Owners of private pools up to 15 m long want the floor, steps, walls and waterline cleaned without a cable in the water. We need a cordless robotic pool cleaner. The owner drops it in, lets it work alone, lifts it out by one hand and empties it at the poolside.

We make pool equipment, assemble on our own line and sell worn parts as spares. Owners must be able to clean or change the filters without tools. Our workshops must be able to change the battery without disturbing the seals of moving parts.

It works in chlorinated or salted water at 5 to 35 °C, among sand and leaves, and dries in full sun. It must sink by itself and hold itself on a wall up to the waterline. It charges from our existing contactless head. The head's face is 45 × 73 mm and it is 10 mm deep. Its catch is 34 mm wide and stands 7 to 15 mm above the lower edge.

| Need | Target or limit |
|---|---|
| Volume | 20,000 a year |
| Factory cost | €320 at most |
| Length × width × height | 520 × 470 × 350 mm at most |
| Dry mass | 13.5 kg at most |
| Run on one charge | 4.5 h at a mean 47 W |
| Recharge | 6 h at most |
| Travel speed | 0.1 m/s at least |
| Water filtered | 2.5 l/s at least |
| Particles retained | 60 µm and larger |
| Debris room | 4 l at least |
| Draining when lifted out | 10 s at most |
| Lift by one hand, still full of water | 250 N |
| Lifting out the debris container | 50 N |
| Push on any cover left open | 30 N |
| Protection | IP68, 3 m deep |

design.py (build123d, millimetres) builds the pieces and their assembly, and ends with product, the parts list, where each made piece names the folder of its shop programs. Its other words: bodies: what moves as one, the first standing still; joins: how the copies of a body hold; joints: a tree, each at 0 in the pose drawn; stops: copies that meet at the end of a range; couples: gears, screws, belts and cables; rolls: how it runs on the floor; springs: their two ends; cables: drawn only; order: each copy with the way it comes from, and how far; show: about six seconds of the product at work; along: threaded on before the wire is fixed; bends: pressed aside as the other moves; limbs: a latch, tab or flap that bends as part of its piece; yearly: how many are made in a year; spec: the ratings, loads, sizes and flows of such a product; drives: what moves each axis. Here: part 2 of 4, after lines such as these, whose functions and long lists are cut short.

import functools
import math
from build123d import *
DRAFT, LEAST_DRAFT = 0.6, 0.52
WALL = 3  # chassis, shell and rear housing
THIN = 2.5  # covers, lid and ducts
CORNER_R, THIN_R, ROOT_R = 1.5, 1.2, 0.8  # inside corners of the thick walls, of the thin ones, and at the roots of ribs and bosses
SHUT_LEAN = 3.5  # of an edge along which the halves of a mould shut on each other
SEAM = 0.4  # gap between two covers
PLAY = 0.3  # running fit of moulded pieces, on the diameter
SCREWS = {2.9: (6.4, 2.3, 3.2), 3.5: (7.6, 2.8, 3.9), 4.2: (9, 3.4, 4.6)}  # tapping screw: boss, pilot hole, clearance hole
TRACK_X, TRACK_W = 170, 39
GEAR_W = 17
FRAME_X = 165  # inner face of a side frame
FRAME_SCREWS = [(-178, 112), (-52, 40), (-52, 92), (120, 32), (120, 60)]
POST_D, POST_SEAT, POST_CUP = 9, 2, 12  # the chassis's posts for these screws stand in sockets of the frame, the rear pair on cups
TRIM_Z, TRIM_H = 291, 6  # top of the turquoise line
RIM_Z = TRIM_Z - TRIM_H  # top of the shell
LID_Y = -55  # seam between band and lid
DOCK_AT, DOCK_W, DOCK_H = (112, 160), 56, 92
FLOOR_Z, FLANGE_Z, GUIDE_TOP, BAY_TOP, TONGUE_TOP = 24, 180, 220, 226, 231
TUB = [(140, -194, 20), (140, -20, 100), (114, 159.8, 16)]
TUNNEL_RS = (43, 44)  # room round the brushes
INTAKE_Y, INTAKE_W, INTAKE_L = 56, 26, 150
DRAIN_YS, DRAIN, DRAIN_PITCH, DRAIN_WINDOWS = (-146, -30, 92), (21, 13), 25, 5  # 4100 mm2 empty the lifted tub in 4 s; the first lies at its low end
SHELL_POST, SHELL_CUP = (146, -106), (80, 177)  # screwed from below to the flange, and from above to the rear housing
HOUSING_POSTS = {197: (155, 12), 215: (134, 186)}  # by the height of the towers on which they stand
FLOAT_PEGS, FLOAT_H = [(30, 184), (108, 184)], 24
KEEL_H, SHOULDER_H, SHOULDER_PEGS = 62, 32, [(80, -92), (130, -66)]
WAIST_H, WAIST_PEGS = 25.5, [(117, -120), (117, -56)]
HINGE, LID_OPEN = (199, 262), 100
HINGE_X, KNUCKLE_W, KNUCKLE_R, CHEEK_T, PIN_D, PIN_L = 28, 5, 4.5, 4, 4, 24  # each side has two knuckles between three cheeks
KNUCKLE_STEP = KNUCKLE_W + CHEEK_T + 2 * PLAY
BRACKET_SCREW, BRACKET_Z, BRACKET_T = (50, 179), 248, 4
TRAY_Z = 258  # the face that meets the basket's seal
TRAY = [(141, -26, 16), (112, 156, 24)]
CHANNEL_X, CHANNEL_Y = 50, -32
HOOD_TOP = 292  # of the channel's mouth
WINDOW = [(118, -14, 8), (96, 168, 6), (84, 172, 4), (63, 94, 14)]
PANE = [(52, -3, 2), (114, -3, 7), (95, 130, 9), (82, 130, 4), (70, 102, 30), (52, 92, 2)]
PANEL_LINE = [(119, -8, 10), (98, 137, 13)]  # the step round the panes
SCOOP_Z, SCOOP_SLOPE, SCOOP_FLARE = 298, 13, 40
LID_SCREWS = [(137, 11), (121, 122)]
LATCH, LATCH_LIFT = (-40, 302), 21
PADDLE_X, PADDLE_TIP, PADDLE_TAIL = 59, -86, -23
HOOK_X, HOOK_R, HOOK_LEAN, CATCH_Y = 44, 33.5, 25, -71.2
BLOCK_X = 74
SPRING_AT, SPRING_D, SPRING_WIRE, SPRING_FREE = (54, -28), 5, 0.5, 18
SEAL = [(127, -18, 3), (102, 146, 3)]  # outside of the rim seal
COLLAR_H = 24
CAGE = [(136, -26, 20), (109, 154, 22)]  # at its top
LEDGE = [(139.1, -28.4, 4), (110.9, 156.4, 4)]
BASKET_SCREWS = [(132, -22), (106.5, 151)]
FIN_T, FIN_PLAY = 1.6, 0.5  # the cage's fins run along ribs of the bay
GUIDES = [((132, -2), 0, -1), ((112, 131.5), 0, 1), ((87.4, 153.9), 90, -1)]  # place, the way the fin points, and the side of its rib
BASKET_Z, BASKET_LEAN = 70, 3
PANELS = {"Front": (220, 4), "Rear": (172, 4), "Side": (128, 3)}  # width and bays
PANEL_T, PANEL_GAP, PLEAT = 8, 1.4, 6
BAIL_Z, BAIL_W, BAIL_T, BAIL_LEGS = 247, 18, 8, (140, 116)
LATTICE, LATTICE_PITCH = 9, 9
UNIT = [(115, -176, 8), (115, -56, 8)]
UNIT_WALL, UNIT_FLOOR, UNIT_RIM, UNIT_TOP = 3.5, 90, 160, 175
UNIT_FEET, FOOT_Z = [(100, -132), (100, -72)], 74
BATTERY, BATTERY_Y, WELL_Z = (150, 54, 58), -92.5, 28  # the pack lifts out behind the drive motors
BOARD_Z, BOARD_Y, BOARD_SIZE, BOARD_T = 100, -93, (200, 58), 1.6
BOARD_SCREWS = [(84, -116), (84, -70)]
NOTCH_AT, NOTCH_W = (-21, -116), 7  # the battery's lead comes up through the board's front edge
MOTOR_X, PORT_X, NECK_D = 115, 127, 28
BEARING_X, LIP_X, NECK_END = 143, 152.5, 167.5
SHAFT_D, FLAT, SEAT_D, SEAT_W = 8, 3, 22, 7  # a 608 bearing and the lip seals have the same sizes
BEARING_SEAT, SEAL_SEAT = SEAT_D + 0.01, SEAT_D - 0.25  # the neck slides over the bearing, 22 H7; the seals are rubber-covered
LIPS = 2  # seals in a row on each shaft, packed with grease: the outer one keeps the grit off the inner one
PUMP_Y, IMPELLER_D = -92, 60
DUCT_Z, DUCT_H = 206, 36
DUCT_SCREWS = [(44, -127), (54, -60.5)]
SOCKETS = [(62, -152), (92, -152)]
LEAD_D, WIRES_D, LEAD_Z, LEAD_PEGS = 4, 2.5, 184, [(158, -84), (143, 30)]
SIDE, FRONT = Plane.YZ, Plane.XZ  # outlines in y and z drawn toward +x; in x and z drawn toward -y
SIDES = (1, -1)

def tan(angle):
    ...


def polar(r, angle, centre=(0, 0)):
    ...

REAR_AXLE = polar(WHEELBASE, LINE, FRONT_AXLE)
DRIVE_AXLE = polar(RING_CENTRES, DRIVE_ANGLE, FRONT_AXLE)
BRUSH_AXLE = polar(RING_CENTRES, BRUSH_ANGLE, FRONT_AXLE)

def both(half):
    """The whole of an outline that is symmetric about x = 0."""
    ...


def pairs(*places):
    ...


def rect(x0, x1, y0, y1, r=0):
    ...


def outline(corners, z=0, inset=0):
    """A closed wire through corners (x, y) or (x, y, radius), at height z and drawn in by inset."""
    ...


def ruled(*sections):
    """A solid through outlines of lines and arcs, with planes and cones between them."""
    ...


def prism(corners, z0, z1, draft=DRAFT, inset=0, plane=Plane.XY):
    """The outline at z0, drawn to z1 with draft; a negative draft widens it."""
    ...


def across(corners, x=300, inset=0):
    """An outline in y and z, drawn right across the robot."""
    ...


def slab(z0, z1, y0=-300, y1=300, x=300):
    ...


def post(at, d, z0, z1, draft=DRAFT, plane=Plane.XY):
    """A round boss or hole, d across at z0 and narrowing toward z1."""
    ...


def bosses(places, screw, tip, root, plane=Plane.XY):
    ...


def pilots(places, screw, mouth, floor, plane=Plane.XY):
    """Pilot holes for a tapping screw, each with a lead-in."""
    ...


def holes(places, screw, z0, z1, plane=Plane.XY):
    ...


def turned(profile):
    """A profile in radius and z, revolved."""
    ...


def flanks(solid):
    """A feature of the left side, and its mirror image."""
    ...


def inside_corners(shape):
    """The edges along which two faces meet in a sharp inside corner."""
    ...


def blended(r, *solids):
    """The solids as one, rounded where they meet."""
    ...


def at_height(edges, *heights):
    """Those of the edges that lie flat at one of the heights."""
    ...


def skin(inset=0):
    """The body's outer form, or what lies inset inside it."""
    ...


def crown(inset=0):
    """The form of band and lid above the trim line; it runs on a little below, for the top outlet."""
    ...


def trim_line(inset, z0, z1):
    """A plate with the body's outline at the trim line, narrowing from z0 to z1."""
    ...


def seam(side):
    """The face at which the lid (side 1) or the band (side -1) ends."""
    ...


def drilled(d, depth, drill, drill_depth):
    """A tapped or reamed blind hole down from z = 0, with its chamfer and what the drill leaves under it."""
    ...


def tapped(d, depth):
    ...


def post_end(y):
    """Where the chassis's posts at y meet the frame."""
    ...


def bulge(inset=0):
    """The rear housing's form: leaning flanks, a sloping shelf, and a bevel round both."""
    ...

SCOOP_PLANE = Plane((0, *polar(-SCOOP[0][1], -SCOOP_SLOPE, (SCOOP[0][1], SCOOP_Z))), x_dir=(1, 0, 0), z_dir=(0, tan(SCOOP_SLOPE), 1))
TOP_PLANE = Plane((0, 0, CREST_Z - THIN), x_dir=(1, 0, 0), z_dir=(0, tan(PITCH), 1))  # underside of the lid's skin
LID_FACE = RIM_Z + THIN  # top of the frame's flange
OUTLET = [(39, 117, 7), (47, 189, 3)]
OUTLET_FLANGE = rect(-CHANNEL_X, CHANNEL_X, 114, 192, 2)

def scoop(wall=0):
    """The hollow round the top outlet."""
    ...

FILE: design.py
def dish(inset=0):
    """The dished middle of the lid's frame."""
    wall = (LID_FACE + 1 - TRAY_Z) * tan(8)
    levels = [(LID_FACE + 1, 0), (TRAY_Z + 6 + 0.4 * inset, wall - 0.8), (TRAY_Z + 1.8 + 0.8 * inset, wall + 1.4), (TRAY_Z + inset, wall + 3 - 0.2 * inset)]
    return ruled(*[outline(both(TRAY), z, drawn + inset) for z, drawn in levels])


def mouth_y(z):
    """The leaning front of the lid's channel."""
    return CHANNEL_Y + 0.4 - (z - TRAY_Z) * tan(SHUT_LEAN)


def lid_channel(inset=0, top=LID_FACE + 1):
    """Runs through the dish, and rises to the top outlet."""
    ramp = across([(mouth_y(TRAY_Z) - 2 * inset, TRAY_Z + inset), (148, TRAY_Z + inset), (196 - inset, 273 + inset), (197 - inset, top), (mouth_y(top) - 2 * inset, top)])
    return (ramp & prism(rect(-CHANNEL_X, CHANNEL_X, -60, 220), TRAY_Z - 1, top + 1, -DRAFT, inset)).solid()


def tray(inset=0):
    return dish(inset).fuse(lid_channel(inset))


def make_lid_frame():
    screws = pairs(*LID_SCREWS)
    # each knuckle runs on under the channel as a rib, as far as the tray
    knuckle = [(TRAY[1][1] - 6, TRAY_Z + 1), (HINGE[0], TRAY_Z + 1), polar(KNUCKLE_R, 0, HINGE), (HINGE[0] + KNUCKLE_R + 0.2, 280), (TRAY[1][1] - 6, 280)]
    floor, basin, water, under_window = TRAY_Z + THIN, dish(THIN), lid_channel(THIN, 312), TOP_PLANE * slab(-60, -2.2)
    with BuildPart() as frame:
        add(trim_line(-0.7, RIM_Z, TRIM_Z))
        add(trim_line(THIN - 0.4, TRIM_Z, LID_FACE), mode=Mode.SUBTRACT)
        add(dish() & slab(0, LID_FACE))
        fillet(inside_corners(frame), THIN_R)
        front_wall = prism(rect(-160, 160, LID_Y - 1, LID_Y + 2.8), LID_FACE - 1, 312)
        add(crown(THIN + 0.3) & blended(THIN_R, front_wall, slab(LID_FACE - 1, LID_FACE, LID_Y - 3, LID_Y + 5, 163)))
        split(bisect_by=seam(1))
        add(prism(rect(-PADDLE_X - 1, PADDLE_X + 1, -70, CHANNEL_Y - 1), RIM_Z - 1, 320, -DRAFT), mode=Mode.SUBTRACT)
        add(lid_channel() & slab(0, LID_FACE))
        add(basin.fillet(THIN_R, at_height(basin.edges(), floor)), mode=Mode.SUBTRACT)
        # the walls round the panes and along the channel
        add(flanks(blended(THIN_R, prism(PANE, TRAY_Z + 1, 310, inset=-3.4), prism(PANE, TRAY_Z + 1, floor, 0, -5)) & under_window))
        tall, long = [prism(rect(-CHANNEL_X - 1, CHANNEL_X + 1, y0, y1), TRAY_Z + 2, 310) for y0, y1 in ((-17, 153), (CHANNEL_Y + 2, 160))]
        add(blended(THIN_R, long, slab(TRAY_Z + 1, floor, x=CHANNEL_X + 3)) & dish(1) & slab(0, LID_FACE))
        add(tall & under_window)
        add(water.fillet(THIN_R, water.edges().filter_by(lambda edge: abs(edge.center().X) > 1 and edge.center().Z < RIM_Z - 10)), mode=Mode.SUBTRACT)
        add(flanks(prism(rect(CHANNEL_X - 2.15, CHANNEL_X + 0.3, CHANNEL_Y - 0.6, -16), LID_FACE - 1, HOOD_TOP + 2)))
        add(flanks(prism(PANE, PANE_Z - PANE_T / 2, 312, -DRAFT, -0.3)), mode=Mode.SUBTRACT)
        for x, y in PANE_VENTS:  # the room over each pane floods and drains
            add(flanks(prism(rect(x - 3, x + 3, y - 4.5, y + 4.5), PANE_Z + PANE_T, 312, -DRAFT)), mode=Mode.SUBTRACT)
        x, y = PANE_GATE
        add(flanks(prism(rect(x - 2.6, x + 2.6, y - 1.3, y + 1), PANE_Z - PANE_T / 2, PANE_Z + PANE_T + 1, -DRAFT)), mode=Mode.SUBTRACT)
        add(scoop(THIN + 0.2), mode=Mode.SUBTRACT)
        add(under_scoop(OUTLET_FLANGE, THIN + 1.65, 12, -1.2, -DRAFT), mode=Mode.SUBTRACT)
        for x in (HINGE_X - KNUCKLE_STEP / 2, HINGE_X + KNUCKLE_STEP / 2):
            arm = (across(knuckle) + post(HINGE, 2 * KNUCKLE_R, 0, 50, 0, SIDE)) & prism(rect(x - KNUCKLE_W / 2, x + KNUCKLE_W / 2, 140, 220), 280, 250)
            add(flanks(arm - tray(THIN - 0.5) - scoop(THIN + 0.2)))
        corners = inside_corners(frame).filter_by(lambda edge: edge.length > 15)
        ribs = corners.filter_by(lambda edge: abs(abs(edge.center().X) - HINGE_X) < KNUCKLE_STEP and edge.length > 30)
        uprights = corners.filter_by(lambda edge: abs(abs(edge.center().X) - CHANNEL_X - 1) < 0.4 and not -17 < edge.center().Y < 150)  # where the channel meets the dish
        fillet(ribs + uprights, ROOT_R)
        add(post(HINGE, PIN_D + PLAY, -45, 45, 0, SIDE), mode=Mode.SUBTRACT)
        add(flanks(prism(PANE, TRAY_Z - 1, TRAY_Z + THIN, 0, 2)), mode=Mode.SUBTRACT)
        add(prism(both(PANEL_LINE), TRAY_Z - 1, TRAY_Z + 0.5, 0) - slab(TRAY_Z + 0.2, TRAY_Z + 1, x=CHANNEL_X), mode=Mode.SUBTRACT)
        add(prism(rect(-1.5, 1.5, CHANNEL_Y + 2, CHANNEL_Y + 11, 1), TRAY_Z - 1, TRAY_Z + 0.6, 0), mode=Mode.SUBTRACT)
        # pockets in the tray's wall for the heads of four screws, each with a collar
        add([post(at, 13, RIM_Z + 1, RIM_Z - 4, 3) - tray(1) for at in screws])
        add([post(at, 14, LID_FACE, TRAY_Z + 7, -1) & prism(both(TRAY), LID_FACE + 1, TRAY_Z, 8, 0.5) for at in screws])
        add([post(at, 9, RIM_Z, TRAY_Z, -1) for at in screws], mode=Mode.SUBTRACT)
        add(holes(screws + pairs((BLOCK_X, LATCH[0])), 3.5, RIM_Z - 1, LID_FACE + 1), mode=Mode.SUBTRACT)
        add(flanks(prism(rect(PADDLE_X, PADDLE_X + 8, LATCH[0] - 6, LATCH[0] + 6), RIM_Z - 1, LID_FACE + 1, 0)), mode=Mode.SUBTRACT)
        add([post(at, SPRING_D - 1.4, LID_FACE - 1, LID_FACE + 3, 3) for at in pairs(SPRING_AT)])
        add(flanks(prism(rect(146.5, 152, -46, -37), RIM_Z - 1, LID_FACE + 1, 0)), mode=Mode.SUBTRACT)  # drain slots
    return frame.part


PANE_LEGS, PANE_Z, PANE_T = [(60, 8), (104, 8), (88, 112)], TRAY_Z + 2.3, 2
PANE_VENTS = [(70, -4), (87, 131)]
PANE_END = 123  # a pane ends short of its opening's high end, where the air in basket and bay gets out as the robot sinks
PANE_GATE = (PANE_VENTS[0][0], PANE[0][1])  # what is left of the pane's gate lies in a pocket of the frame


def tongue(inset=0, draft=DRAFT):
    """The plan of the window's tongue, which roofs the channel's mouth under the paddle"""
    half = CHANNEL_X - THIN - 0.1
    return prism(rect(-half, half, CHANNEL_Y - 0.9, -10), 310, HOOD_TOP, draft, inset)


def make_window():
    """The clear top of the lid, which also roofs the channel; its legs hold the lower panes down."""
    with BuildPart() as window:
        add(prism(both(WINDOW), -2, 0, 4, -4, TOP_PLANE) & crown(THIN + 0.1))
        add(prism(both(WINDOW), -1, 1.2, 2, SEAM, TOP_PLANE))
        step = across([(-40, HOOD_TOP), (-18.6, HOOD_TOP), (-17.2, 309), (-19.4, 309), (-20.6, HOOD_TOP + 2), (-40, HOOD_TOP + 2)])
        add(step & tongue() & TOP_PLANE * slab(-60, -0.2))
        add([post(at, 3, PANE_Z + PANE_T / 2, 310, -DRAFT) & TOP_PLANE * slab(-60, -1) for at in pairs(*PANE_LEGS)])
    return window.part


def make_pane():
    with BuildPart() as pane:
        with BuildSketch():
            add(Face(outline(PANE)))
        extrude(amount=PANE_T / 2, both=True)
        split(bisect_by=FRONT.offset(-PANE_END))
    return pane.part


def under_scoop(corners, depth, height, inset=0, draft=DRAFT):
    """An outline in plan, from depth under the scoop's floor to height above it."""
    return prism(corners, SCOOP_Z - 32, SCOOP_Z + 8, draft, inset) & SCOOP_PLANE * slab(-depth, height)


def make_outlet_grille():
    """Lies in the floor of the scoop; its flange is caught under the skin."""
    with BuildPart() as grille:
        add(under_scoop(both(OUTLET), THIN, 0.4, 0.2))
        add(under_scoop(OUTLET_FLANGE, THIN + 1.6, -THIN, 0, -DRAFT))
        add([prism(rect(x - 2.2, x + 2.2, 124, 182, 2), SCOOP_Z + 2, SCOOP_Z - 26) for x in range(-30, 31, 6)], mode=Mode.SUBTRACT)
    return grille.part


def make_paddle():
    """The latch, whose two hooks reach back under the deck; its origin lies on its pivot."""
    tip, tail = PADDLE_TIP - LATCH[0], PADDLE_TAIL - LATCH[0]
    hook = [(-HOOK_R - 4.3, 16), (-HOOK_R - 2.6, -5.4, 1), (-HOOK_R - 0.1, -5.4, 0.5), (-HOOK_R + 0.2, 16)]
    with BuildPart() as paddle:
        add(across([(tip, -2.6), (tip + 14, -0.6, 40), (tail, -0.8), (tail - 1.4, 2), (tip + 13, 2.2, 40), (tip - 1.2, -0.4)]))
        add(across([(-21, -0.4), (-19.7, -2.2), (-18.3, -2.2), (-17, -0.4)], PADDLE_X - 3))  # a rib under the grip, and a rim on each side
        add(flanks(prism([(tip + 7, -1), (tip + 9, -2.6), (tip + 15, -1.8), (-18.6, -1.8), (-18.6, 0), (tip + 14, 0)], PADDLE_X - 4, PADDLE_X - 2, 0, plane=SIDE)))
        add(prism(both([(0, tip, 600), (PADDLE_X, tip + 3, 4), (PADDLE_X - 1, tail + 4)]), -10, 10, 0), mode=Mode.INTERSECT)
        add(flanks(post((0, 0), 5, PADDLE_X - 9, PADDLE_X + 7, 0, SIDE)))
        add([post(at, SPRING_D - 1.2, -0.5, -2.4, 30) for at in pairs((SPRING_AT[0], SPRING_AT[1] - LATCH[0]))])
        leaning = across(hook) & prism(rect(HOOK_X - 5, HOOK_X + 5, -50, 0), 16, -6)
        add(flanks(Rot(HOOK_LEAN, 0, 0) * leaning & slab(-30, 0)))
    return paddle.part


def make_pivot_block():
    """Screwed under the lid's flange, with a saddle for the paddle; z = 0 is the flange."""
    saddle, top = PADDLE_X + 4.5 - BLOCK_X, LATCH[1] - RIM_Z
    with BuildPart() as block:
        add(prism([(-13, -12, 2), (13, -12, 9), (13, 12, 9), (-13, 12, 2)], 0, -7, 3))
        add(prism([(-8, -9.5, 1), (10.5, -9.5, 6.5), (10.5, 9.5, 6.5), (-8, 9.5, 1)], -7, -THIN, 3), mode=Mode.SUBTRACT)
        add(prism(rect(saddle - 2, saddle + 2, -5.5, 5.5), 0, top + 2.6))
        add(prism(rect(-2.65, 2.65, top - 2.65, top + 10, 2.6), saddle - 3, saddle + 3, 0, plane=SIDE), mode=Mode.SUBTRACT)
        Hole(SCREWS[3.5][2] / 2)
    return block.part


SPRING_L = LATCH[1] - 0.8 - LID_FACE


def make_latch_spring():
    with BuildPart() as spring:
        with BuildSketch():
            Circle(SPRING_D / 2)
            Circle(SPRING_D / 2 - SPRING_WIRE, mode=Mode.SUBTRACT)
        extrude(amount=SPRING_L)
    return spring.part


def make_hinge_bracket():
    """Stands on the rear housing, holds the lid's two pins and stops the open lid"""
    (y, z), (screw_x, screw_y), cheeks = HINGE, BRACKET_SCREW, [HINGE_X + k * KNUCKLE_STEP for k in (-1, 0, 1)]
    heel = polar(KNUCKLE_R + 0.14, -LID_OPEN, HINGE)
    tip, root = polar(9, 90 - LID_OPEN, heel), polar(5.5, 90 - LID_OPEN, heel)
    with BuildPart() as bracket:
        add(prism(both([(screw_x + 7, screw_y - 7, 6), (screw_x + 7, y - 3, 3)]), BRACKET_Z, BRACKET_Z + BRACKET_T))
        add(flanks(prism(rect(cheeks[0], cheeks[-1], y - 4, tip[0]), BRACKET_Z, BRACKET_Z + BRACKET_T)))
        add(flanks(prism([(root[0] - 0.2, BRACKET_Z), (tip[0] + 0.1, BRACKET_Z), tip, root], cheeks[0], cheeks[-1], 0, plane=SIDE)))
        add(prism(rect(-screw_x - 6, screw_x + 6, y - 13, y - 10), BRACKET_Z, BRACKET_Z + 10, 1))  # rib
        for x in cheeks:
            cheek = across([(screw_y - 6, BRACKET_Z), (tip[0] + 0.1, BRACKET_Z), tip, (y + 3, z + 4.4, 4.3), (y - 4, z + 4.4, 4.3), (screw_y - 5.8, BRACKET_Z + 6)])
            add(flanks(cheek & prism(rect(x - CHEEK_T / 2, x + CHEEK_T / 2, screw_y - 10, y + 10), BRACKET_Z, z + 6, 0.5)))
        add(post(HINGE, PIN_D - 0.08, -60, 60, 0, SIDE), mode=Mode.SUBTRACT)
        add(holes(pairs(BRACKET_SCREW), 4.2, BRACKET_Z, BRACKET_Z + BRACKET_T), mode=Mode.SUBTRACT)
    return bracket.part


# ---------------------------------------------------------------- basket, drawn as it sits in its bay

LEDGE_Z = TRAY_Z - COLLAR_H  # top of the basket's ledge
CAGE_TOP, CAGE_FLOOR, CAGE_WALL = LEDGE_Z - THIN, BASKET_Z + THIN, 2
FIN_Z = BASKET_Z + 6
SEAL_H, SQUEEZE = 4, 2.2  # the lid bends the seal's lip down by SQUEEZE, which takes up the latch's play and the heights' scatter
RIM_TOP = TRAY_Z - SEAL_H
COLLAR_TOP = RIM_TOP - 2
PIVOT_YS = (SEAL[0][1] - 3.5, SEAL[1][1] + 3.5)  # outer faces of the bail's bearings
PIVOT_D, PIVOT_BORE, PIVOT_L = 6, 2.4, BAIL_T + 6.5  # the bail's hollow pins
PANEL_H = (CAGE_TOP - CAGE_FLOOR) / math.cos(math.radians(BASKET_LEAN)) + 0.05
PANEL_SET = CAGE_WALL + 0.2  # how far a panel lies behind the cage's face
INNER = PANEL_SET + PANEL_T + 3  # and the inner basket
INLET_Z = BASKET_Z + 32
FLAP_SCREW = (50, INTAKE_Y - INTAKE_W / 2 - 8)
WALLS = {"Front": "Front", "Left": "Side", "Rear": "Rear", "Right": "Side"}


def basket_form(inset, low, high):
    """The basket's leaning walls from low to high, inset from the cage's face."""
    return prism(both(CAGE), high, low, BASKET_LEAN, inset + (CAGE_TOP - high) * tan(BASKET_LEAN))


def wall_plane(wall):
    """The outside of a wall of the cage, at the middle of its top: x along it, y up it, z out."""
    ring, k = both(CAGE), list(WALLS).index(wall)
    a, b = Vector(*ring[k - 1][:2], CAGE_TOP), Vector(*ring[k][:2], CAGE_TOP)
    along = (b - a).normalized()
    return Plane((a + b) / 2, along, along.cross(Vector(0, 0, 1)) - Vector(0, 0, tan(BASKET_LEAN)))


def panel_outline(kind, top=0, bottom=-PANEL_H, grow=0):
    half = PANELS[kind][0] / 2 + grow
    return both([(half + bottom * tan(1), bottom), (half + top * tan(1), top)])


def inlet(grow, z0, z1, draft=DRAFT):
    return prism(rect(-INTAKE_L / 2, INTAKE_L / 2, INTAKE_Y - INTAKE_W / 2, INTAKE_Y + INTAKE_W / 2, 4), z0, z1, draft, -grow)


def at_guides(shape):
    """A shape, drawn with x outward and its rib's side toward +y, at each of the six guides."""
    return [copy for at, angle, side in GUIDES for copy in flanks(Pos(*at) * Rot(0, 0, angle) * (shape if side > 0 else shape.mirror(Plane.XZ)))]


def make_cage():
    """The basket's floor and four corner posts, between which the filter panels stand."""
    with BuildPart() as cage:
        add(basket_form(0, BASKET_Z, CAGE_TOP))
        for x, y in BASKET_SCREWS:
            lug = Pos(x, y) * Rot(0, 0, math.copysign(45, y)) * prism([(-8, -3.2), (3.2, -3.2, 3.1), (3.2, 3.2, 3.1), (-8, 3.2)], CAGE_TOP, CAGE_TOP - 9)
            add(flanks(lug))
            ribs = [Pos(x, y) * Rot(0, 0, math.copysign(45, y)) * prism(rect(-16, 0, s * 7 - 0.6, s * 7 + 0.6), CAGE_TOP - 50, CAGE_TOP, -LEAST_DRAFT) for s in SIDES]
            add([copy for rib in ribs for copy in flanks(rib & prism(both(CAGE), CAGE_TOP, CAGE_TOP - 50, BASKET_LEAN + 2.2, -1.6))])
        add(at_guides(prism(rect(-14, -1.6, -FIN_T / 2, FIN_T / 2), FIN_Z, CAGE_TOP, -LEAST_DRAFT)))
        add(basket_form(CAGE_WALL, CAGE_FLOOR, CAGE_TOP + 1), mode=Mode.SUBTRACT)
        add(prism(both(CAGE), CAGE_FLOOR, CAGE_FLOOR + 3, 0, INNER - 2.7 + (CAGE_TOP - CAGE_FLOOR) * tan(BASKET_LEAN)))  # kerb behind the panels
        add(prism(both(CAGE), CAGE_FLOOR, CAGE_FLOOR + 3, 0, INNER - 0.7 + (CAGE_TOP - CAGE_FLOOR) * tan(BASKET_LEAN)), mode=Mode.SUBTRACT)
        for wall, kind in WALLS.items():
            add(prism(panel_outline(kind, 5, 5 - PANEL_H, -2), -CAGE_WALL - 0.1, 1, 0, plane=wall_plane(wall)), mode=Mode.SUBTRACT)
            half = PANELS[kind][0] / 2 + 0.3 - PANEL_H * tan(1)
            stops = [prism(rect(s * half, s * (half + 1.8), -PANEL_H - 1, 3 - PANEL_H), -1, -PANEL_SET - PANEL_T - 1, 0, plane=wall_plane(wall)) for s in SIDES]
            add(stops)
        add(pilots(pairs(*BASKET_SCREWS), 2.9, CAGE_TOP, CAGE_TOP - 9), mode=Mode.SUBTRACT)
        add(inlet(0, BASKET_Z - 1, CAGE_FLOOR + 1, 0), mode=Mode.SUBTRACT)
    return cage.part


def clip_slot(y0, y1):
    return prism(rect(-1.3, 1.3, CAGE_TOP - 16, CAGE_TOP - 6, 1.2), -y0, -y1, 0, plane=FRONT)


def skirt_notch(wall, inset=0):
    (_, bottom), (half, top) = panel_outline(WALLS[wall], -3, -14, 3)[:2]
    return prism(both([(half + (top - bottom) * tan(SHUT_LEAN), bottom), (half, top)]), -4, 6, 0, inset, wall_plane(wall))


def make_basket_top():
    """The ledge, and the collar that carries the bail. With the inner basket out, a push on a panel's pads snaps it inward past two catches."""
    screws, back = pairs(*BASKET_SCREWS), -PANEL_SET - PANEL_T
    catch = [(0.5, back + 1.15), (-1.35, back - 0.7), (0, back - 1.95), (0.5, back - 1.95)]
    with BuildPart() as top:
        add(prism(both(LEDGE), CAGE_TOP - 10, LEDGE_Z))
        add(prism(both(LEDGE), CAGE_TOP - 10, CAGE_TOP, inset=1.7), mode=Mode.SUBTRACT)
        for wall, kind in WALLS.items():
            add(skirt_notch(wall), mode=Mode.SUBTRACT)
            clip = Plane(wall_plane(wall).origin, wall_plane(wall).x_dir, wall_plane(wall).x_dir.cross(Vector(0, 0, 1)))
            add(clip * (prism([(-5.6, -19, 5), (5.6, -19, 5), (6.6, 1), (-6.6, 1)], -5, 5, 0) & across([(1, -CAGE_WALL), (1, 1.4), (-20, 1.1), (-20, 0.3 - CAGE_WALL)])))
            half = PANELS[kind][0] / 2
            add(clip * prism(rect(2.4 - half, half - 2.4, -2.8, 1), -CAGE_WALL, 1.2, 0))  # the suction presses the panel's top on this lip
            add([clip * prism(catch, s * half / 2 - 5, s * half / 2 + 5, 0, plane=SIDE) for s in SIDES])
        add([clip_slot(y - 3, y + 3) for _, y, _ in CAGE], mode=Mode.SUBTRACT)
        add([post(at, 9.6, LEDGE_Z, LEDGE_Z + THIN, 3) for at in screws])
        add(prism(both(SEAL), CAGE_TOP, COLLAR_TOP))
        for y, out in zip(PIVOT_YS, (-1, 1)):
            add(prism(rect(-12, 12, y, y - out * 4.5), LEDGE_Z, COLLAR_TOP, 0.5))
            add(prism(rect(BAIL_W / 2, BAIL_W / 2 + 4.2, y - out, y + out * 6), LEDGE_Z, COLLAR_TOP + 4, 0.5))  # stops the bail upright
            add(prism(rect(-34, -32, y - out * 4, y + out * 6), LEDGE_Z, BAIL_Z - BAIL_W / 2, 0.5))  # and folded
        add(prism(both(CAGE), CAGE_TOP, COLLAR_TOP + 1, -DRAFT, INNER - 1), mode=Mode.SUBTRACT)
        add(prism(both(SEAL), LEDGE_Z, COLLAR_TOP + 1, -DRAFT, 2.2), mode=Mode.SUBTRACT)
        add([post(at, 6.2, LEDGE_Z, LEDGE_Z + THIN, -1) for at in screws], mode=Mode.SUBTRACT)
        add(holes(screws, 2.9, CAGE_TOP, LEDGE_Z), mode=Mode.SUBTRACT)
        add(post((0, BAIL_Z), PIVOT_D + PLAY, 40, -170, 0, FRONT), mode=Mode.SUBTRACT)
    return top.part


def panel_bars(kind):
    width, bays = PANELS[kind]
    return [(width - 14) * (k / bays - 0.5) for k in range(1, bays)]


def panel_frame(kind):
    """A black frame round a pleated pack; z = 0 is its outer face."""
    with BuildPart() as frame:
        add(prism(panel_outline(kind, -PANEL_GAP), -PANEL_T, 0))
        add(prism(panel_outline(kind, -PANEL_GAP), -PANEL_T, -1.6, inset=2.2), mode=Mode.SUBTRACT)
        fillet(inside_corners(frame), ROOT_R)
        add(prism(panel_outline(kind, -5), -2, 1, 0, 8), mode=Mode.SUBTRACT)
        with BuildSketch():
            with Locations(*[(x, -PANEL_H / 2) for x in panel_bars(kind)]):
                Rectangle(4, PANEL_H - 6)
            with Locations((0, -PANEL_H * 0.6)):
                Rectangle(PANELS[kind][0] - 10, 4)
            with Locations(*[(x, -13) for x in panel_bars(kind)]):
                Circle(9)
        extrude(amount=-1.6)
    return frame.part


def make_pleats(kind):
    half, rise = PANELS[kind][0] / 2 - 2.4 - PANEL_H * tan(1), PANEL_T - 2.6
    count = 2 * round(half / PLEAT * 2)
    fold = [(half * (2 * k / count - 1), -1.6 - rise * (k % 2)) for k in range(count + 1)]
    with BuildPart() as pack:
        with BuildSketch(FRONT.offset(PANEL_GAP + 2.3)):
            add(Face(outline([*fold, *[(x, z - 0.9) for x, z in fold[::-1]]])))
        extrude(amount=PANEL_H - PANEL_GAP - 4.6)
    return pack.part


def make_front_filter_frame():
    return panel_frame("Front")


def make_rear_filter_frame():
    return panel_frame("Rear")


def make_side_filter_frame():
    return panel_frame("Side")


INNER_WALL, MESH_Z = 1.8, (CAGE_FLOOR + 22, CAGE_TOP + 5)

def make_inner_basket():
    """The coarse stage: windows for a mesh, and a chimney that keeps the debris in."""
    with BuildPart() as inner:
        add(basket_form(INNER, CAGE_FLOOR, COLLAR_TOP))
        add(basket_form(INNER + INNER_WALL, CAGE_FLOOR + 2, COLLAR_TOP + 1), mode=Mode.SUBTRACT)
        for wall, kind in WALLS.items():
            width, bays = PANELS[kind]
            step, (low, high) = (width - 14) / bays, [z - CAGE_TOP for z in MESH_Z]
            for x in [step * (k + 0.5 - bays / 2) for k in range(bays)]:
                add(prism(rect(x - step / 2 + 4, x + step / 2 - 4, low, high, 3), -INNER - INNER_WALL - 1, 1 - INNER, -10, plane=wall_plane(wall)), mode=Mode.SUBTRACT)
        add(inlet(2, CAGE_FLOOR + 1, INLET_Z))
        add(inlet(0, CAGE_FLOOR, INLET_Z), mode=Mode.SUBTRACT)
        add(bosses(pairs(FLAP_SCREW), 2.9, INLET_Z, CAGE_FLOOR + 1))
        add(pilots(pairs(FLAP_SCREW), 2.9, INLET_Z, CAGE_FLOOR + 4), mode=Mode.SUBTRACT)
    return inner.part


def make_mesh():
    with BuildPart() as mesh:
        add(basket_form(INNER - 0.3, MESH_Z[0] - 4, MESH_Z[1] + 3))
        add(basket_form(INNER, MESH_Z[0] - 5, MESH_Z[1] + 4), mode=Mode.SUBTRACT)
    return mesh.part


def seal_rib(less=0):
    return prism(both(SEAL), RIM_TOP, RIM_TOP + 1.6, 0, 4.3 + less) - prism(both(SEAL), RIM_TOP, RIM_TOP + 1.6, 0, 5.9 - less)


def make_inner_rim():
    """Tops the inner basket, with a finger grip on each side and a rib for the seal."""
    (x0, y0, _), (x1, y1, _) = SEAL
    with BuildPart() as rim:
        add(prism(both(SEAL), COLLAR_TOP, RIM_TOP, 0))
        add(seal_rib())
        add(prism(both(CAGE), COLLAR_TOP, COLLAR_TOP - 3, 0, INNER + INNER_WALL - 0.7))
        add(prism(both(CAGE), COLLAR_TOP - 3, RIM_TOP, 1, INNER + INNER_WALL + 1), mode=Mode.SUBTRACT)
        middle = Pos((x0 + x1) / 2, (y0 + y1) / 2) * Rot(0, 0, math.degrees(math.atan2(x0 - x1, y1 - y0)))
        add(flanks(middle * prism([(-6, -42), (-6, 42), (-24, 34, 8), (-24, -34, 8)], COLLAR_TOP, RIM_TOP, 0)))
    return rim.part


LIP_Z = TRAY_Z + SQUEEZE - 0.6


def make_rim_seal():
    """A foot that grips the rim's rib, and a thin lip that leans outward, so that the suction presses it to the lid."""
    foot, tip = RIM_TOP + 2.6, TRAY_Z + SQUEEZE
    with BuildPart() as seal:
        add(ruled(*[outline(both(SEAL), z, inset) for z, inset in ((RIM_TOP, 3), (RIM_TOP + 1.7, 3), (LIP_Z, 0.5), (tip, 0.9))]))
        add(ruled(outline(both(SEAL), foot, 3.7), outline(both(SEAL), tip, 1.2)), mode=Mode.SUBTRACT)
        add([prism(both(SEAL), RIM_TOP, foot, 0, 7.2), seal_rib(0.25)], mode=Mode.SUBTRACT)
    return seal.part


FLAP_T, FLAP_ROOT = 1.5, 6
INTAKE_FLAP = rect(-INTAKE_L / 2 - 3, INTAKE_L / 2 + 3, -6, INTAKE_W + 11, 4), pairs((FLAP_SCREW[0], 0))


def flap(corners, screws):
    with BuildPart() as sheet:
        with BuildSketch():
            add(Face(outline(corners)))
            with Locations(*screws):
                Circle(SCREWS[2.9][2] / 2, mode=Mode.SUBTRACT)
        extrude(amount=FLAP_T)
    return sheet.part


def make_intake_flap():
    return flap(*INTAKE_FLAP)


def bail_outline():
    (front, rear), (y0, y1) = BAIL_LEGS, (PIVOT_YS[0] - 0.3 - BAIL_T, PIVOT_YS[1] + 0.3 + BAIL_T)
    return [(y0, -30), (y1, -30), (y1, rear, 14), (y0, front, 14)]


def pivot_cap(z0, z1, inset=0, draft=0):
    return prism([(-6, -6, 5.9), (6, -6, 5.9), (6, 40, 1), (-6, 40, 1)], z0, z1, draft, inset)


HOOK_YS, HOOK_SLOT = (15, 20), rect(-3, 3, 14.7, 20.3)  # the two hooks of a pivot's cap


def bail_faces():
    """The outer faces of the two legs, at the pivot."""
    (y0, _), (y1, _) = bail_outline()[:2]
    return [Plane((0, y0, 0), (1, 0, 0), (0, -1, 0)), Plane((0, y1, 0), (-1, 0, 0), (0, 1, 0))]


def bail_top(y):
    (y1, z1, _), (y0, z0, _) = bail_outline()[2:]
    return z0 + (z1 - z0) * (y - y0) / (y1 - y0)


def make_bail():
    """The basket's handle; z = 0 is its pivot."""
    half, (front, rear, *corners) = BAIL_W / 2, bail_outline()
    ribs = across(bail_outline(), inset=-1) - across(bail_outline(), inset=5.5)
    with BuildPart() as bail:
        add(flanks(prism(bail_outline(), 0, half, plane=SIDE)))
        add(flanks(prism([(front[0], -60), (rear[0], -60), *corners], 0, half, -DRAFT, BAIL_T, SIDE)), mode=Mode.SUBTRACT)
        add(prism([(-half, -half, half - 0.1), (half, -half, half - 0.1), (half, 200), (-half, 200)], 60, -200, 0, plane=FRONT), mode=Mode.INTERSECT)
        for face in bail_faces():
            add(ribs & Compound([prism(rect(x - 1.4, x + 1.4, 43, 160), 0.5, -12, plane=face) for x in (-5, 0, 5)]), mode=Mode.SUBTRACT)
            add(face * pivot_cap(0, -5, draft=DRAFT), mode=Mode.SUBTRACT)
            add([post((0, 0), PIVOT_D, 0, -BAIL_T - 2, 0, face), prism(HOOK_SLOT, 0, -BAIL_T - 2, 0, plane=face)], mode=Mode.SUBTRACT)
        grip = prism(rect(-half, half, front[0] + 13.6, rear[0] - 13.6), BAIL_LEGS[0] + 2, BAIL_LEGS[1] - BAIL_T)
        for k in range(-LATTICE, LATTICE + 1):  # the lattice of the grip
            s, y = (-1) ** k, (front[0] + rear[0]) / 2 + LATTICE_PITCH * k
            add(grip & prism([(s * 6.8, y - 6), (s * 6.8, y + 6), (-s * 5.5, y)], bail_top(y) + 1, bail_top(y) - 5.3, 1), mode=Mode.SUBTRACT)
    return bail.part


def make_bail_pivot():
    """A cap with a pin; two hooks snap through the leg of the bail."""
    hook = [(1.6, -2), (2.9, -2), (2.9, -BAIL_T - 0.05), (3.5, -BAIL_T - 0.05), (3.5, -BAIL_T - 0.6), (2.7, -BAIL_T - 2.2), (1.8, -BAIL_T - 2.2)]
    with BuildPart() as pivot:
        add(pivot_cap(-2, -5, 0.1, DRAFT))
        add(pivot_cap(-2, 0, 0.5))
        add([prism(rect(-4, 4, 6, 38, 1), -5, -2.5, 1), prism(rect(-7, 7, HOOK_YS[0] - 1, HOOK_YS[1] + 1), -5, -2.5, 1)], mode=Mode.SUBTRACT)
        add(flanks(prism(hook, -HOOK_YS[1], -HOOK_YS[0], 0, plane=FRONT) & prism(rect(-5, 5, *HOOK_YS), -2, -BAIL_T - 3)))
        add(post((0, 0), PIVOT_D, -2, -PIVOT_L, 0.5))
        add(post((0, 0), PIVOT_BORE, -PIVOT_L, -2.5, 0.5), mode=Mode.SUBTRACT)
    return pivot.part


# ---------------------------------------------------------------- chassis

FLANGE_LOW = FLANGE_Z - WALL
CLAMP_SCREWS = [(151, DRIVE_AXLE[0] + s * 21) for s in SIDES]
DRAIN_XS = [DRAIN_PITCH * (k - DRAIN_WINDOWS // 2) for k in range(DRAIN_WINDOWS)]
DRAIN_FLAP = rect(DRAIN_XS[0] - 15, DRAIN_XS[-1] + 15, -6, DRAIN[1] + 12, 4), [(x, 0) for x in DRAIN_XS[::2]]
DRAIN_SCREWS = [(x, y) for y in DRAIN_YS for x, _ in DRAIN_FLAP[1]]
BAY_GAP, TONGUE = 0.55, (2, 3.3)  # how far the bay's wall, and both faces of the tongue on it, lie outside the basket's ledge


def tunnels(grow=0):
    """The room for the two brushes."""
    (r0, r1), (y0, z0), (y1, z1) = TUNNEL_RS, BRUSH_AXLE, REAR_AXLE
    front = [(y0 + r0 + 2, 0), (y0 + r0 - 1, z0 + r0, r0 - 2), (-260, z0 + r0 + 2), (-260, 0)]
    rear = [(y1 - r1 - 1.5, 0), (y1 - r1 + 1, z1 + r1, r1 - 2), (260, z1 + r1 + 3), (260, 0)]
    return [across(corners, inset=-grow) for corners in (front, rear)]


def tub_walls(inset, low, top):
    """The tub's leaning walls; TUB is their outside at the flange."""
    return prism(both(TUB), top, low, 1, inset + (FLANGE_Z - top) * tan(1))


def tub(inset, top):
    """The tub from its rounded floor up to top."""
    form = tub_walls(inset, FLOOR_Z + inset, top).cut(*tunnels(inset)).solid()
    return form.fillet(CORNER_R + WALL - inset, [edge for edge in form.edges() if edge.bounding_box().max.Z < top - 1])


def neck_slot(inset=0):
    y, z = DRIVE_AXLE
    r = NECK_D / 2 + 0.3
    return flanks(prism([(y - r, z - r, r - 0.2), (y + r, z - r, r - 0.2), (y + r + 1, FLANGE_Z + 1), (y - r - 1, FLANGE_Z + 1)], 134, 180, -DRAFT, inset, SIDE))


def guide():
    """The rib along which a fin of the cage runs; it leans as the cage does."""
    face = [(0.8 - (CAGE_TOP - z) * tan(BASKET_LEAN), z) for z in (GUIDE_TOP, FLOOR_Z)]
    flank = [(FIN_T / 2 + FIN_PLAY + (z - FIN_Z) * tan(LEAST_DRAFT), z) for z in (FLOOR_Z, FLANGE_Z)]
    back = [(FIN_PLAY + 3.7 + (GUIDE_TOP - z) * tan(LEAST_DRAFT), z) for z in (GUIDE_TOP, FLOOR_Z)]
    return across([*flank, (FIN_PLAY + 2.7, GUIDE_TOP), *back], 30) & prism([*face, (14, FLOOR_Z), (14, GUIDE_TOP)], -10, 10, 0, plane=FRONT)


def bay(grow, draft):
    """Above the flange the bay follows the basket's ledge."""
    return prism(both(LEDGE), FLANGE_Z, BAY_TOP, draft, -grow)


def guides(wall, room):
    """The six guides, with rounded roots, on strips of the wall between those two forms."""
    strips = at_guides(prism(rect(-20, 20, -1, 9), 0, BAY_TOP, 0))
    return [blended(ROOT_R, (rib & wall).solid(), ((strip & wall) - room).solid()) for rib, strip in zip(at_guides(guide()), strips)]


def bay_tongue():
    """Runs round the top of the bay, on the chassis and on the bulkhead, and carries the seal."""
    return prism(both(LEDGE), BAY_TOP, TONGUE_TOP, DRAFT, -TONGUE[1]) - prism(both(LEDGE), BAY_TOP, TONGUE_TOP, -DRAFT, -TONGUE[0])


def make_bay_seal():
    """Grips the tongue; its lip, bent 0.6, wipes the basket's ledge, so that the pump draws through the basket."""
    top = TONGUE_TOP + 1
    with BuildPart() as seal:
        add(prism(both(LEDGE), BAY_TOP, top, 0, -TONGUE[1] - 1))
        add([prism(both(LEDGE), BAY_TOP, top - 0.6, 0, 1 - TONGUE[0]), prism(both(LEDGE), BAY_TOP, top, 0, 0.7)], mode=Mode.SUBTRACT)
        add(prism(both(LEDGE), BAY_TOP, TONGUE_TOP, 0, 0.1 - TONGUE[1]) - prism(both(LEDGE), BAY_TOP, TONGUE_TOP, 0, -0.1 - TONGUE[0]), mode=Mode.SUBTRACT)
    return seal.part


def tub_wall_x(y, z):
    (x0, y0, _), (x1, y1, _) = TUB[1:]
    return x0 + (x1 - x0) * max(y - y0, 0) / (y1 - y0) - (FLANGE_Z - z) * tan(1)


def frame_web(y):
    """Ties the frame's posts at y to the tub's wall and to the flange; above the frame it keeps close to the wall."""
    heights, tip, near = [z for at, z in FRAME_SCREWS if at == y], post_end(y) - POST_SEAT - 0.5, tub_wall_x(y, FLANGE_Z) + 13
    low, high = min(heights), max(heights)
    profile = [(110, low), (tip, low), (tip, high + 6), (tip - 6.5, high + 12), (near, high + 50), (near, FLANGE_LOW + 1), (110, FLANGE_LOW + 1)]
    return prism(rect(y - 1.1, y + 1.1, 0, FLANGE_Z), FRAME_X, 100, -DRAFT, plane=SIDE) & prism(profile, -y - 5, 5 - y, 0, plane=FRONT)


def make_chassis():
    floor = FLOOR_Z + WALL
    with BuildPart() as chassis:
        add(skin(WALL + SEAM) & slab(FLANGE_LOW, FLANGE_Z, y1=-19))
        add(bulge(WALL + SEAM) & slab(FLANGE_LOW, FLANGE_Z, y0=-19))
        add(prism(rect(-122, 122, -240, TUB[0][1] - 2, 4), FLANGE_LOW - 1, FLANGE_Z + 1, 0), mode=Mode.SUBTRACT)  # for the light and its lead
        add(prism(rect(-180, -135, DOCK_AT[0] - 32, DOCK_AT[0] + 30), FLANGE_LOW - 1, FLANGE_Z + 1, 0), mode=Mode.SUBTRACT)
        pads = [prism(rect(y - 9, y + 9, FLANGE_LOW - 0.02, FLANGE_LOW + 1), 175, 110, -DRAFT, plane=SIDE) for y in {y for y, _ in FRAME_SCREWS}]
        add([Compound(flanks(pad)) & Solid.extrude(chassis.faces().sort_by(Axis.Z)[0], (0, 0, -1)) for pad in pads])  # draft for the slides
        add(tub(0, FLANGE_LOW + 1))
        for y, z in FRAME_SCREWS:
            add(flanks(post((y, z), POST_D, post_end(y), tub_wall_x(y, z) - 2.5, -DRAFT, SIDE)))
        for y in sorted({y for y, _ in FRAME_SCREWS}):
            add(flanks(frame_web(y)))
        roots = inside_corners(chassis).filter_by(lambda edge: edge.bounding_box().size.Y < POST_D + 3)
        fillet([edge for edge in roots if any(abs((edge @ 0.5).Y - y) < POST_D * 0.7 for y, _ in FRAME_SCREWS)], ROOT_R)
        add(blended(CORNER_R, tub_walls(0, FLANGE_LOW - 3, FLANGE_LOW + 1), prism(both(TUB), FLANGE_LOW, FLANGE_LOW + 1, 0, -1.7)))
        add(bay(BAY_GAP + WALL + 0.35, LEAST_DRAFT))
        fillet(at_height(inside_corners(chassis), FLANGE_Z), CORNER_R)
        add(bay_tongue())
        add([bay(BAY_GAP, -LEAST_DRAFT), prism(rect(WALL - TUB[0][0], TUB[0][0] - WALL, -60, -24.5), FLANGE_Z, TONGUE_TOP, -LEAST_DRAFT)], mode=Mode.SUBTRACT)
        add(tub(WALL, FLANGE_Z), mode=Mode.SUBTRACT)
        for y, z in FRAME_SCREWS:
            add(flanks(pilots([(y, z)], 4.2, post_end(y), tub_wall_x(y, z) + 1, SIDE)[0]), mode=Mode.SUBTRACT)
        add(neck_slot(), mode=Mode.SUBTRACT)
        add(Compound(guides(tub_walls(WALL - 0.5, FLOOR_Z, FLANGE_Z), tub_walls(WALL, FLOOR_Z, FLANGE_Z))) & tub(WALL - 1, FLANGE_Z))
        add(guides(bay(BAY_GAP + 1.4, 0), bay(BAY_GAP, -LEAST_DRAFT)))
        # intake chimney with its skirts, and the ribs on which the basket stands
        add(inlet(3.4, floor - 1, BASKET_Z))
        add([prism(rect(-116, 116, y - 1.2, y + 1.2), FLOOR_Z, FLOOR_Z - 11, 1) for y in (INTAKE_Y - 24, INTAKE_Y + 24)])
        add([prism(rect(x - 1.3, x + 1.3, y - 10, y + 10), floor - 1, BASKET_Z) for x, y in pairs((100, 0), (92, 116))])
        # towers for the motor unit
        add([post(at, 15, FOOT_Z, floor - 1, -1) for at in pairs(*UNIT_FEET)])
        fillet([edge for edge in at_height(inside_corners(chassis), floor) if abs((edge @ 0.5).X) < 112], CORNER_R)
        fillet(at_height(inside_corners(chassis), FLOOR_Z), ROOT_R)
        add(inlet(0.5, FLOOR_Z, BASKET_Z), mode=Mode.SUBTRACT)
        add([post(at, 9.4, FOOT_Z - WALL, FLOOR_Z, -1) for at in pairs(*UNIT_FEET)], mode=Mode.SUBTRACT)
        add(holes(pairs(*UNIT_FEET), 4.2, FOOT_Z - WALL, FOOT_Z), mode=Mode.SUBTRACT)
        # drains
        add([prism(rect(x - DRAIN[0] / 2, x + DRAIN[0] / 2, y + 7, y + 7 + DRAIN[1], 2), FLOOR_Z, floor, 0) for x in DRAIN_XS for y in DRAIN_YS], mode=Mode.SUBTRACT)
        add(bosses(DRAIN_SCREWS, 2.9, floor + 8, floor - 1))
        add(pilots(DRAIN_SCREWS, 2.9, FLOOR_Z, floor + 6), mode=Mode.SUBTRACT)
        # what the flange carries
        add(holes(pairs(SHELL_POST), 4.2, FLANGE_LOW, FLANGE_Z), mode=Mode.SUBTRACT)
        for z, place in HOUSING_POSTS.items():
            add([post(at, 13.4, z, FLANGE_Z - 1, -1) for at in pairs(place)])
            add([post(at, 9, z - WALL, FLANGE_LOW, -1) for at in pairs(place)] + holes(pairs(place), 4.2, z - WALL, z), mode=Mode.SUBTRACT)
        add(bosses(pairs(*CLAMP_SCREWS), 3.5, FLANGE_Z - 13, FLANGE_LOW + 1))
        add(pilots(pairs(*CLAMP_SCREWS), 3.5, FLANGE_Z, FLANGE_Z - 11), mode=Mode.SUBTRACT)
        add([post(at, 9, FLANGE_LOW - 22, FLANGE_LOW + 1, -DRAFT) for at in pairs(*FLOAT_PEGS)])
        add([post(at, 5, FLANGE_Z, FLANGE_LOW - 20) for at in pairs(*FLOAT_PEGS)], mode=Mode.SUBTRACT)
        add([post((x + s * (LEAD_D / 2 + 1.5), y), 3, FLANGE_Z, FLANGE_Z + 8, 1) for x, y in pairs(*LEAD_PEGS) for s in SIDES])
    return chassis.part


def make_neck_clamp():
    """Closes the chassis over a drive neck; its origin lies on the robot's middle plane, over the neck's axis at the flange's height, and x points outward."""
    r, low = NECK_D / 2 + 0.1, DRIVE_AXLE[1] - FLANGE_Z
    with BuildPart() as clamp:
        add(prism(rect(137.5, 161, -27, 27, 3), 0, THIN, 0))
        add(prism(rect(137.5, 140.6, -r - 0.9, r + 0.9), 0, low + 4, 1 / 2) & prism(both([(r, low), (r + 0.9, 0)]), 130, 150, 0, plane=SIDE))
        add(post((0, low), 2 * r, 130, 150, 0, SIDE), mode=Mode.SUBTRACT)
        add(holes([(x, y - DRIVE_AXLE[0]) for x, y in CLAMP_SCREWS], 3.5, 0, THIN), mode=Mode.SUBTRACT)
    return clamp.part


def make_drain_flap():
    """The suction holds it shut; out of the pool the water's weight opens it."""
    return flap(*DRAIN_FLAP)


def foam_block(corners, height, *holes):
    """Closed-cell foam; symmetric about its middle plane, so that one shape serves both sides."""
    with BuildPart() as foam:
        with BuildSketch():
            add(Face(outline(corners)))
            for places, d in holes:
                with Locations(*places):
                    Circle(d / 2, mode=Mode.SUBTRACT)
        extrude(amount=height / 2, both=True, taper=1)
    return foam.part


def make_tail_float():
    """Grips two pegs under the flange, and leaves a way for the driver."""
    return foam_block([(4, 165, 4), (148, 165, 4), (148, 200, 12), (4, 212, 4)], FLOAT_H, (FLOAT_PEGS, 7.4), ([HOUSING_POSTS[max(HOUSING_POSTS)]], 12))


def make_keel_float():
    """Grips two towers, under the motor unit."""
    return foam_block(rect(81, 133, -148, -22, 5), KEEL_H, (UNIT_FEET, 14), (BOARD_SCREWS, 9))


def make_waist_float():
    """Grips two pegs on the bulkhead, under a side channel."""
    return foam_block(rect(101, 132.5, -141, -35, 4), WAIST_H, (WAIST_PEGS, 4))


def make_shoulder_float():
    """Grips two pegs on the duct's roof, under the shell."""
    corners = [(67, -37, 4), (150, -37, 4), (152, -97, 3), (137, -97, 4), (137, -115, 4), (152, -115, 3), (151, -140, 20), (138, -165, 20), (121, -178, 3), (110, -150, 20), (112, -112, 8), (67, -110, 4)]
    return foam_block(corners, SHOULDER_H, (SHOULDER_PEGS, 4))


# ---------------------------------------------------------------- motor unit

UNIT_SHELF = UNIT_FLOOR + UNIT_WALL
UNIT_LIP, CORD = 11.5, 3
COVER_SCREWS = [(x, y) for x in (-100, -50, 0, 50, 100) for y in (UNIT[0][1] - 7, UNIT[1][1] + 7)] + pairs((UNIT[0][0] + 7, -98))
PORT_D, MOUNT_T, MOUNT_FLATS = 42, 3, 39
PORT_SCREWS = [polar(30.5, angle) for angle in (35, 145, 215, 325)]
PUMP_SCREWS = [(x, PUMP_Y + y) for x in (-23.57, 23.57) for y in (-23.57, 23.57)]  # NEMA 23 flange
GEARBOX_SCREWS = [polar(14, 45 + 90 * k) for k in range(4)]


def battery_well(inset, z0, z1):
    length, width, _ = BATTERY
    return prism(rect(-length / 2, length / 2, BATTERY_Y - width / 2, BATTERY_Y + width / 2, 2), z0, z1, -DRAFT, inset - UNIT_WALL - 0.3)


def port_plane():
    return Plane((0, *DRIVE_AXLE), (0, 1, 0), (1, 0, 0))


def make_motor_housing():
    port = port_plane()
    with BuildPart() as housing:
        add(prism(both(UNIT), UNIT_RIM, UNIT_FLOOR))
        add(ruled(*[outline(both(UNIT), UNIT_RIM - down, inset) for down, inset in ((0, -UNIT_LIP), (4.2, 0.05 - UNIT_LIP), (4.5, 1))]))
        add(battery_well(0, WELL_Z, UNIT_FLOOR + 1))
        fillet(inside_corners(housing), CORNER_R)
        fillet(at_height(housing.edges(), WELL_Z), CORNER_R + UNIT_WALL)
        fillet(housing.faces().filter_by(Plane.XY).sort_by(Axis.Z)[1].outer_wire().edges(), THIN)
        ring = post((0, 0), PORT_D + 8, PORT_X, MOTOR_X - 3, -DRAFT, port).fuse(*bosses(PORT_SCREWS, 3.5, PORT_X, MOTOR_X - 3, port), *[prism([(0, -1.5), (29, -1.5), (29, 1.5), (0, 1.5)], PORT_X, MOTOR_X - 3, -DRAFT, plane=Plane(port.origin, (0, *at), port.z_dir)) for at in PORT_SCREWS])
        add(flanks(ring))
        add(bosses(pairs(*UNIT_FEET), 4.2, FOOT_Z, UNIT_FLOOR + 1))
        fillet(inside_corners(housing).filter_by(lambda edge: abs(edge.center().X) < MOTOR_X + 1), ROOT_R)
        add(bosses(COVER_SCREWS, 3.5, UNIT_RIM - 13, UNIT_RIM - 1))
        add(bosses(pairs(*BOARD_SCREWS), 2.9, UNIT_FLOOR - 9, UNIT_FLOOR + 1))
        add(prism(both(UNIT), UNIT_RIM, UNIT_SHELF, inset=UNIT_WALL), mode=Mode.SUBTRACT)
        add(battery_well(UNIT_WALL, WELL_Z + UNIT_WALL, UNIT_SHELF), mode=Mode.SUBTRACT)
        fillet(at_height(inside_corners(housing), WELL_Z + UNIT_WALL, UNIT_SHELF), CORNER_R)
        add(cord_groove(), mode=Mode.SUBTRACT)
        seat = post((0, 0), PORT_D + 0.2, MOTOR_X, MOTOR_X + MOUNT_T, 0, port) & prism(rect(-30, 30, -MOUNT_FLATS / 2 - 0.1, MOUNT_FLATS / 2 + 0.1), 100, 130, 0, plane=port)
        bore = [post((0, 0), 37.4, MOTOR_X - 5, MOTOR_X, -DRAFT, port), seat, post((0, 0), PORT_D + 0.2, MOTOR_X + MOUNT_T, PORT_X, -0.5, port), post((0, 0), PORT_D + 3.2, PORT_X - 2.7, PORT_X, 0, port)]
        for cut in bore + pilots(PORT_SCREWS, 3.5, PORT_X, MOTOR_X + 1, port):
            add(flanks(cut), mode=Mode.SUBTRACT)
        add(pilots(COVER_SCREWS, 3.5, UNIT_RIM, UNIT_RIM - 11), mode=Mode.SUBTRACT)
        add(pilots(pairs(*UNIT_FEET), 4.2, FOOT_Z, UNIT_FLOOR), mode=Mode.SUBTRACT)
        add(pilots(pairs(*BOARD_SCREWS), 2.9, UNIT_SHELF, UNIT_FLOOR - 6.5), mode=Mode.SUBTRACT)
    return housing.part


GROOVE_DEPTH, PUMP_SEAL_Z = 0.8 * CORD, UNIT_TOP - SEAT_W - 0.5
PUMP_SEAL_TOP = PUMP_SEAL_Z + LIPS * SEAT_W + 0.5


def cord_groove():
    return prism(both(UNIT), UNIT_RIM - GROOVE_DEPTH, UNIT_RIM, 0, -2.3) - prism(both(UNIT), UNIT_RIM - GROOVE_DEPTH, UNIT_RIM, 0, 1.6)


def make_housing_seal():
    path = outline(both(UNIT), UNIT_RIM - GROOVE_DEPTH / 2, -0.35)
    with BuildPart() as seal:
        with BuildSketch(Plane(path @ 0, z_dir=path % 0)):
            Circle(CORD / 2)
        sweep(path=path)
    return seal.part


def seal_seat(floor, mouth):
    """The wall round two lip seals in a row, with its lead-in."""
    return [(SEAL_SEAT / 2, floor), (SEAL_SEAT / 2, mouth - 0.5), (SEAL_SEAT / 2 + 0.4, mouth)]


def make_motor_cover():
    ceiling, pump = UNIT_TOP - UNIT_WALL, (0, PUMP_Y)
    with BuildPart() as cover:
        add(prism(both(UNIT), UNIT_RIM, UNIT_RIM + UNIT_WALL, inset=-UNIT_LIP))
        add(prism(both(UNIT), UNIT_RIM, UNIT_TOP, 2, -0.4))
        add(prism(both(UNIT), UNIT_RIM, ceiling, 2, UNIT_WALL - 0.4), mode=Mode.SUBTRACT)
        add(bosses(PUMP_SCREWS, 4.2, UNIT_RIM, ceiling + 1))
        add(post(pump, 43, UNIT_RIM, ceiling + 1, -DRAFT))
        add(post(pump, 38.3, UNIT_RIM, ceiling), mode=Mode.SUBTRACT)  # centres the pump motor
        add(post(pump, SEAT_D + 6, PUMP_SEAL_Z - 3, ceiling + 1, -DRAFT))
        add(post(pump, SEAT_D + 6, PUMP_SEAL_TOP, UNIT_TOP - 1, -DRAFT))
        add([prism(rect(x - 1, x + 1, UNIT[0][1] + 2, UNIT[1][1] - 2), ceiling + 1, ceiling - 7, 1) for x in (-38, 38)])
        fillet(inside_corners(cover).filter_by(lambda edge: edge.length > 5), CORNER_R)
        add(bosses(pairs(*DUCT_SCREWS), 3.5, DUCT_Z - THIN, UNIT_TOP - 1))
        seat = [(0, PUMP_SEAL_Z), *seal_seat(PUMP_SEAL_Z, PUMP_SEAL_TOP), (0, PUMP_SEAL_TOP)]
        add(Pos(*pump) * turned(seat), mode=Mode.SUBTRACT)  # for lip seals 8 x 22 x 7
        add(post(pump, SHAFT_D + 2, PUMP_SEAL_Z - 3.5, UNIT_TOP, 0), mode=Mode.SUBTRACT)
        add(pilots(pairs(*DUCT_SCREWS), 3.5, DUCT_Z - THIN, UNIT_TOP + 1), mode=Mode.SUBTRACT)
        add(pilots(PUMP_SCREWS, 4.2, UNIT_RIM, ceiling + 1), mode=Mode.SUBTRACT)
        add(holes(COVER_SCREWS, 3.5, UNIT_RIM, UNIT_RIM + UNIT_WALL), mode=Mode.SUBTRACT)
        add([post(at, 12.2, ceiling, UNIT_TOP, -DRAFT) for at in pairs(*SOCKETS)], mode=Mode.SUBTRACT)  # for panel sockets with an M12 x 1 barrel
    return cover.part


def make_motor_mount():
    """Screwed to a gearbox, and keyed by its flats in the housing's port."""
    with BuildPart() as mount:
        with BuildSketch():
            Circle(PORT_D / 2)
            Rectangle(2 * PORT_D, MOUNT_FLATS, mode=Mode.INTERSECT)
            Circle(11.1, mode=Mode.SUBTRACT)
            with Locations(*GEARBOX_SCREWS):
                Circle(1.65, mode=Mode.SUBTRACT)
        extrude(amount=MOUNT_T)
    return mount.part


def make_drive_neck():
    """Closes a port of the motor housing; carries a 608 bearing and two lip seals 8 x 22 x 7. z is the body's x."""
    start, face, end, r, seat = MOTOR_X + MOUNT_T, PORT_X + WALL, NECK_END, NECK_D / 2, BEARING_SEAT / 2
    with BuildPart() as neck:
        add(turned([(0, start), (PORT_D / 2 - 0.6, start), (PORT_D / 2 - 0.1, start + 1), (PORT_D / 2, PORT_X), (r + 0.1, PORT_X), (r - 0.25, end - 0.6), (r - 0.8, end), (0, end)]))
        with BuildSketch(Plane.XY.offset(PORT_X)):
            Circle(PORT_D / 2 + 4)
            add(Face(outline([(x * 1.18, y * 1.26, 4) for x, y in PORT_SCREWS])))
        extrude(amount=WALL)
        add(turned([(0, start), (17.8, start), (17.6, PORT_X), (seat + 0.7, PORT_X), (seat + 0.3, BEARING_X - 1), (seat, BEARING_X), (seat, BEARING_X + SEAT_W),
                    (seat - 3, BEARING_X + SEAT_W), (seat - 3, LIP_X), *seal_seat(LIP_X, end), (0, end)]), mode=Mode.SUBTRACT)
        add(holes(PORT_SCREWS, 3.5, PORT_X, face), mode=Mode.SUBTRACT)
    return neck.part


SHAFT_X = MOTOR_X + 4  # where the output shaft begins
SHAFT_STEPS = [(16, 21), (12, BEARING_X - SHAFT_X), (SHAFT_D, TRACK_X + GEAR_W - 2 - SHAFT_X)]  # diameter, and where it ends
SHAFT_L, SHAFT_FLAT, SHAFT_TAP, SHAFT_LEAD = SHAFT_STEPS[-1][1], 16, 10, 0.7
SOCKET_D, SOCKET_DEPTH, SET_SCREW_AT = SHAFT_D + 0.02, 16.5, 9


def make_output_shaft():
    """Its land is plunge-ground, so that it has no lead; the seals go over the flats on a fitting sleeve."""
    with BuildPart() as shaft:
        for d, end in SHAFT_STEPS:
            with BuildSketch():
                Circle(d / 2)
            extrude(amount=end)
        chamfer(shaft.edges().group_by(Axis.Z)[-1], SHAFT_LEAD)  # lead-in for the lip seal
        add(Rot(180, 0, 0) * drilled(SOCKET_D, SOCKET_DEPTH, SOCKET_D - 0.22, SOCKET_DEPTH + 0.6), mode=Mode.SUBTRACT)  # for the gearbox's 8 mm shaft
        add(Pos(0, 0, SHAFT_L) * tapped(3, SHAFT_TAP), mode=Mode.SUBTRACT)
        add(post((0, SET_SCREW_AT), 4, 0, 10, 0, SIDE), mode=Mode.SUBTRACT)
        add(flanks(prism(rect(FLAT, SHAFT_D, -SHAFT_D, SHAFT_D), SHAFT_L - SHAFT_FLAT, SHAFT_L, 0)), mode=Mode.SUBTRACT)
    return shaft.part


def make_board_carrier():
    """Covers the battery's well and carries the main board."""
    with BuildPart() as carrier:
        add(prism(rect(-92, 92, BATTERY_Y - 30.5, BATTERY_Y + 30.5, 5), UNIT_SHELF, UNIT_SHELF + THIN, 0))
        add([prism(rect(x - 22, x + 22, BATTERY_Y - 26, BATTERY_Y + 26, 5), UNIT_SHELF, UNIT_SHELF + THIN, 0) for x in (-30, 30)], mode=Mode.SUBTRACT)
        add([post(at, 7, BOARD_Z, UNIT_SHELF + 1, -1) for at in pairs(*BOARD_SCREWS)])
        add(holes(pairs(*BOARD_SCREWS), 2.9, UNIT_SHELF, BOARD_Z), mode=Mode.SUBTRACT)
    return carrier.part


PAD, PAD_T, PAD_X = rect(-6, 6, 2 - BATTERY[1] / 2, BATTERY[1] / 2 - 2, 2), 3, 58


def make_battery_pad():
    with BuildPart() as pad:
        with BuildSketch():
            add(Face(outline(PAD)))
        extrude(amount=PAD_T)
    return pad.part


def bare_board(size, screws=()):
    with BuildPart() as board:
        with BuildSketch():
            Rectangle(*size)
            if screws:
                with Locations(*screws):
                    Circle(1.6, mode=Mode.SUBTRACT)
        extrude(amount=BOARD_T)
    return board.part


def make_main_board():
    with BuildPart() as board:
        add(bare_board(BOARD_SIZE, [(x, y - BOARD_Y) for x, y in pairs(*BOARD_SCREWS)]))
        with BuildSketch(), Locations((NOTCH_AT[0], NOTCH_AT[1] - BOARD_Y - 10)):
            SlotCenterToCenter(20, NOTCH_W, rotation=90)
        extrude(amount=BOARD_T, mode=Mode.SUBTRACT)
    return board.part


# ---------------------------------------------------------------- pump and jets

# Turning anticlockwise seen from above, at 2700 rpm, the impeller lifts 3.1 l/s against 5.5 kPa and takes 0.095 N m, its seals 0.02.
# The top jet then presses the tracks on with 4.6 N; beside a side jet it keeps three fifths of the flow.
IMPELLER_Z, BLADES, HUB_TOP = DUCT_Z - 9, 3, 8
BLADE = [(6, 3.7, 4.2), (31, 15, 3.7)]  # radius, half the chord and half the rise
PUMP_SHAFT = 38
CHAMBER_R, ROOF_Z, PORT_W, SILL_Z = 42.7, DUCT_Z + DUCT_H, 52, DUCT_Z + 11
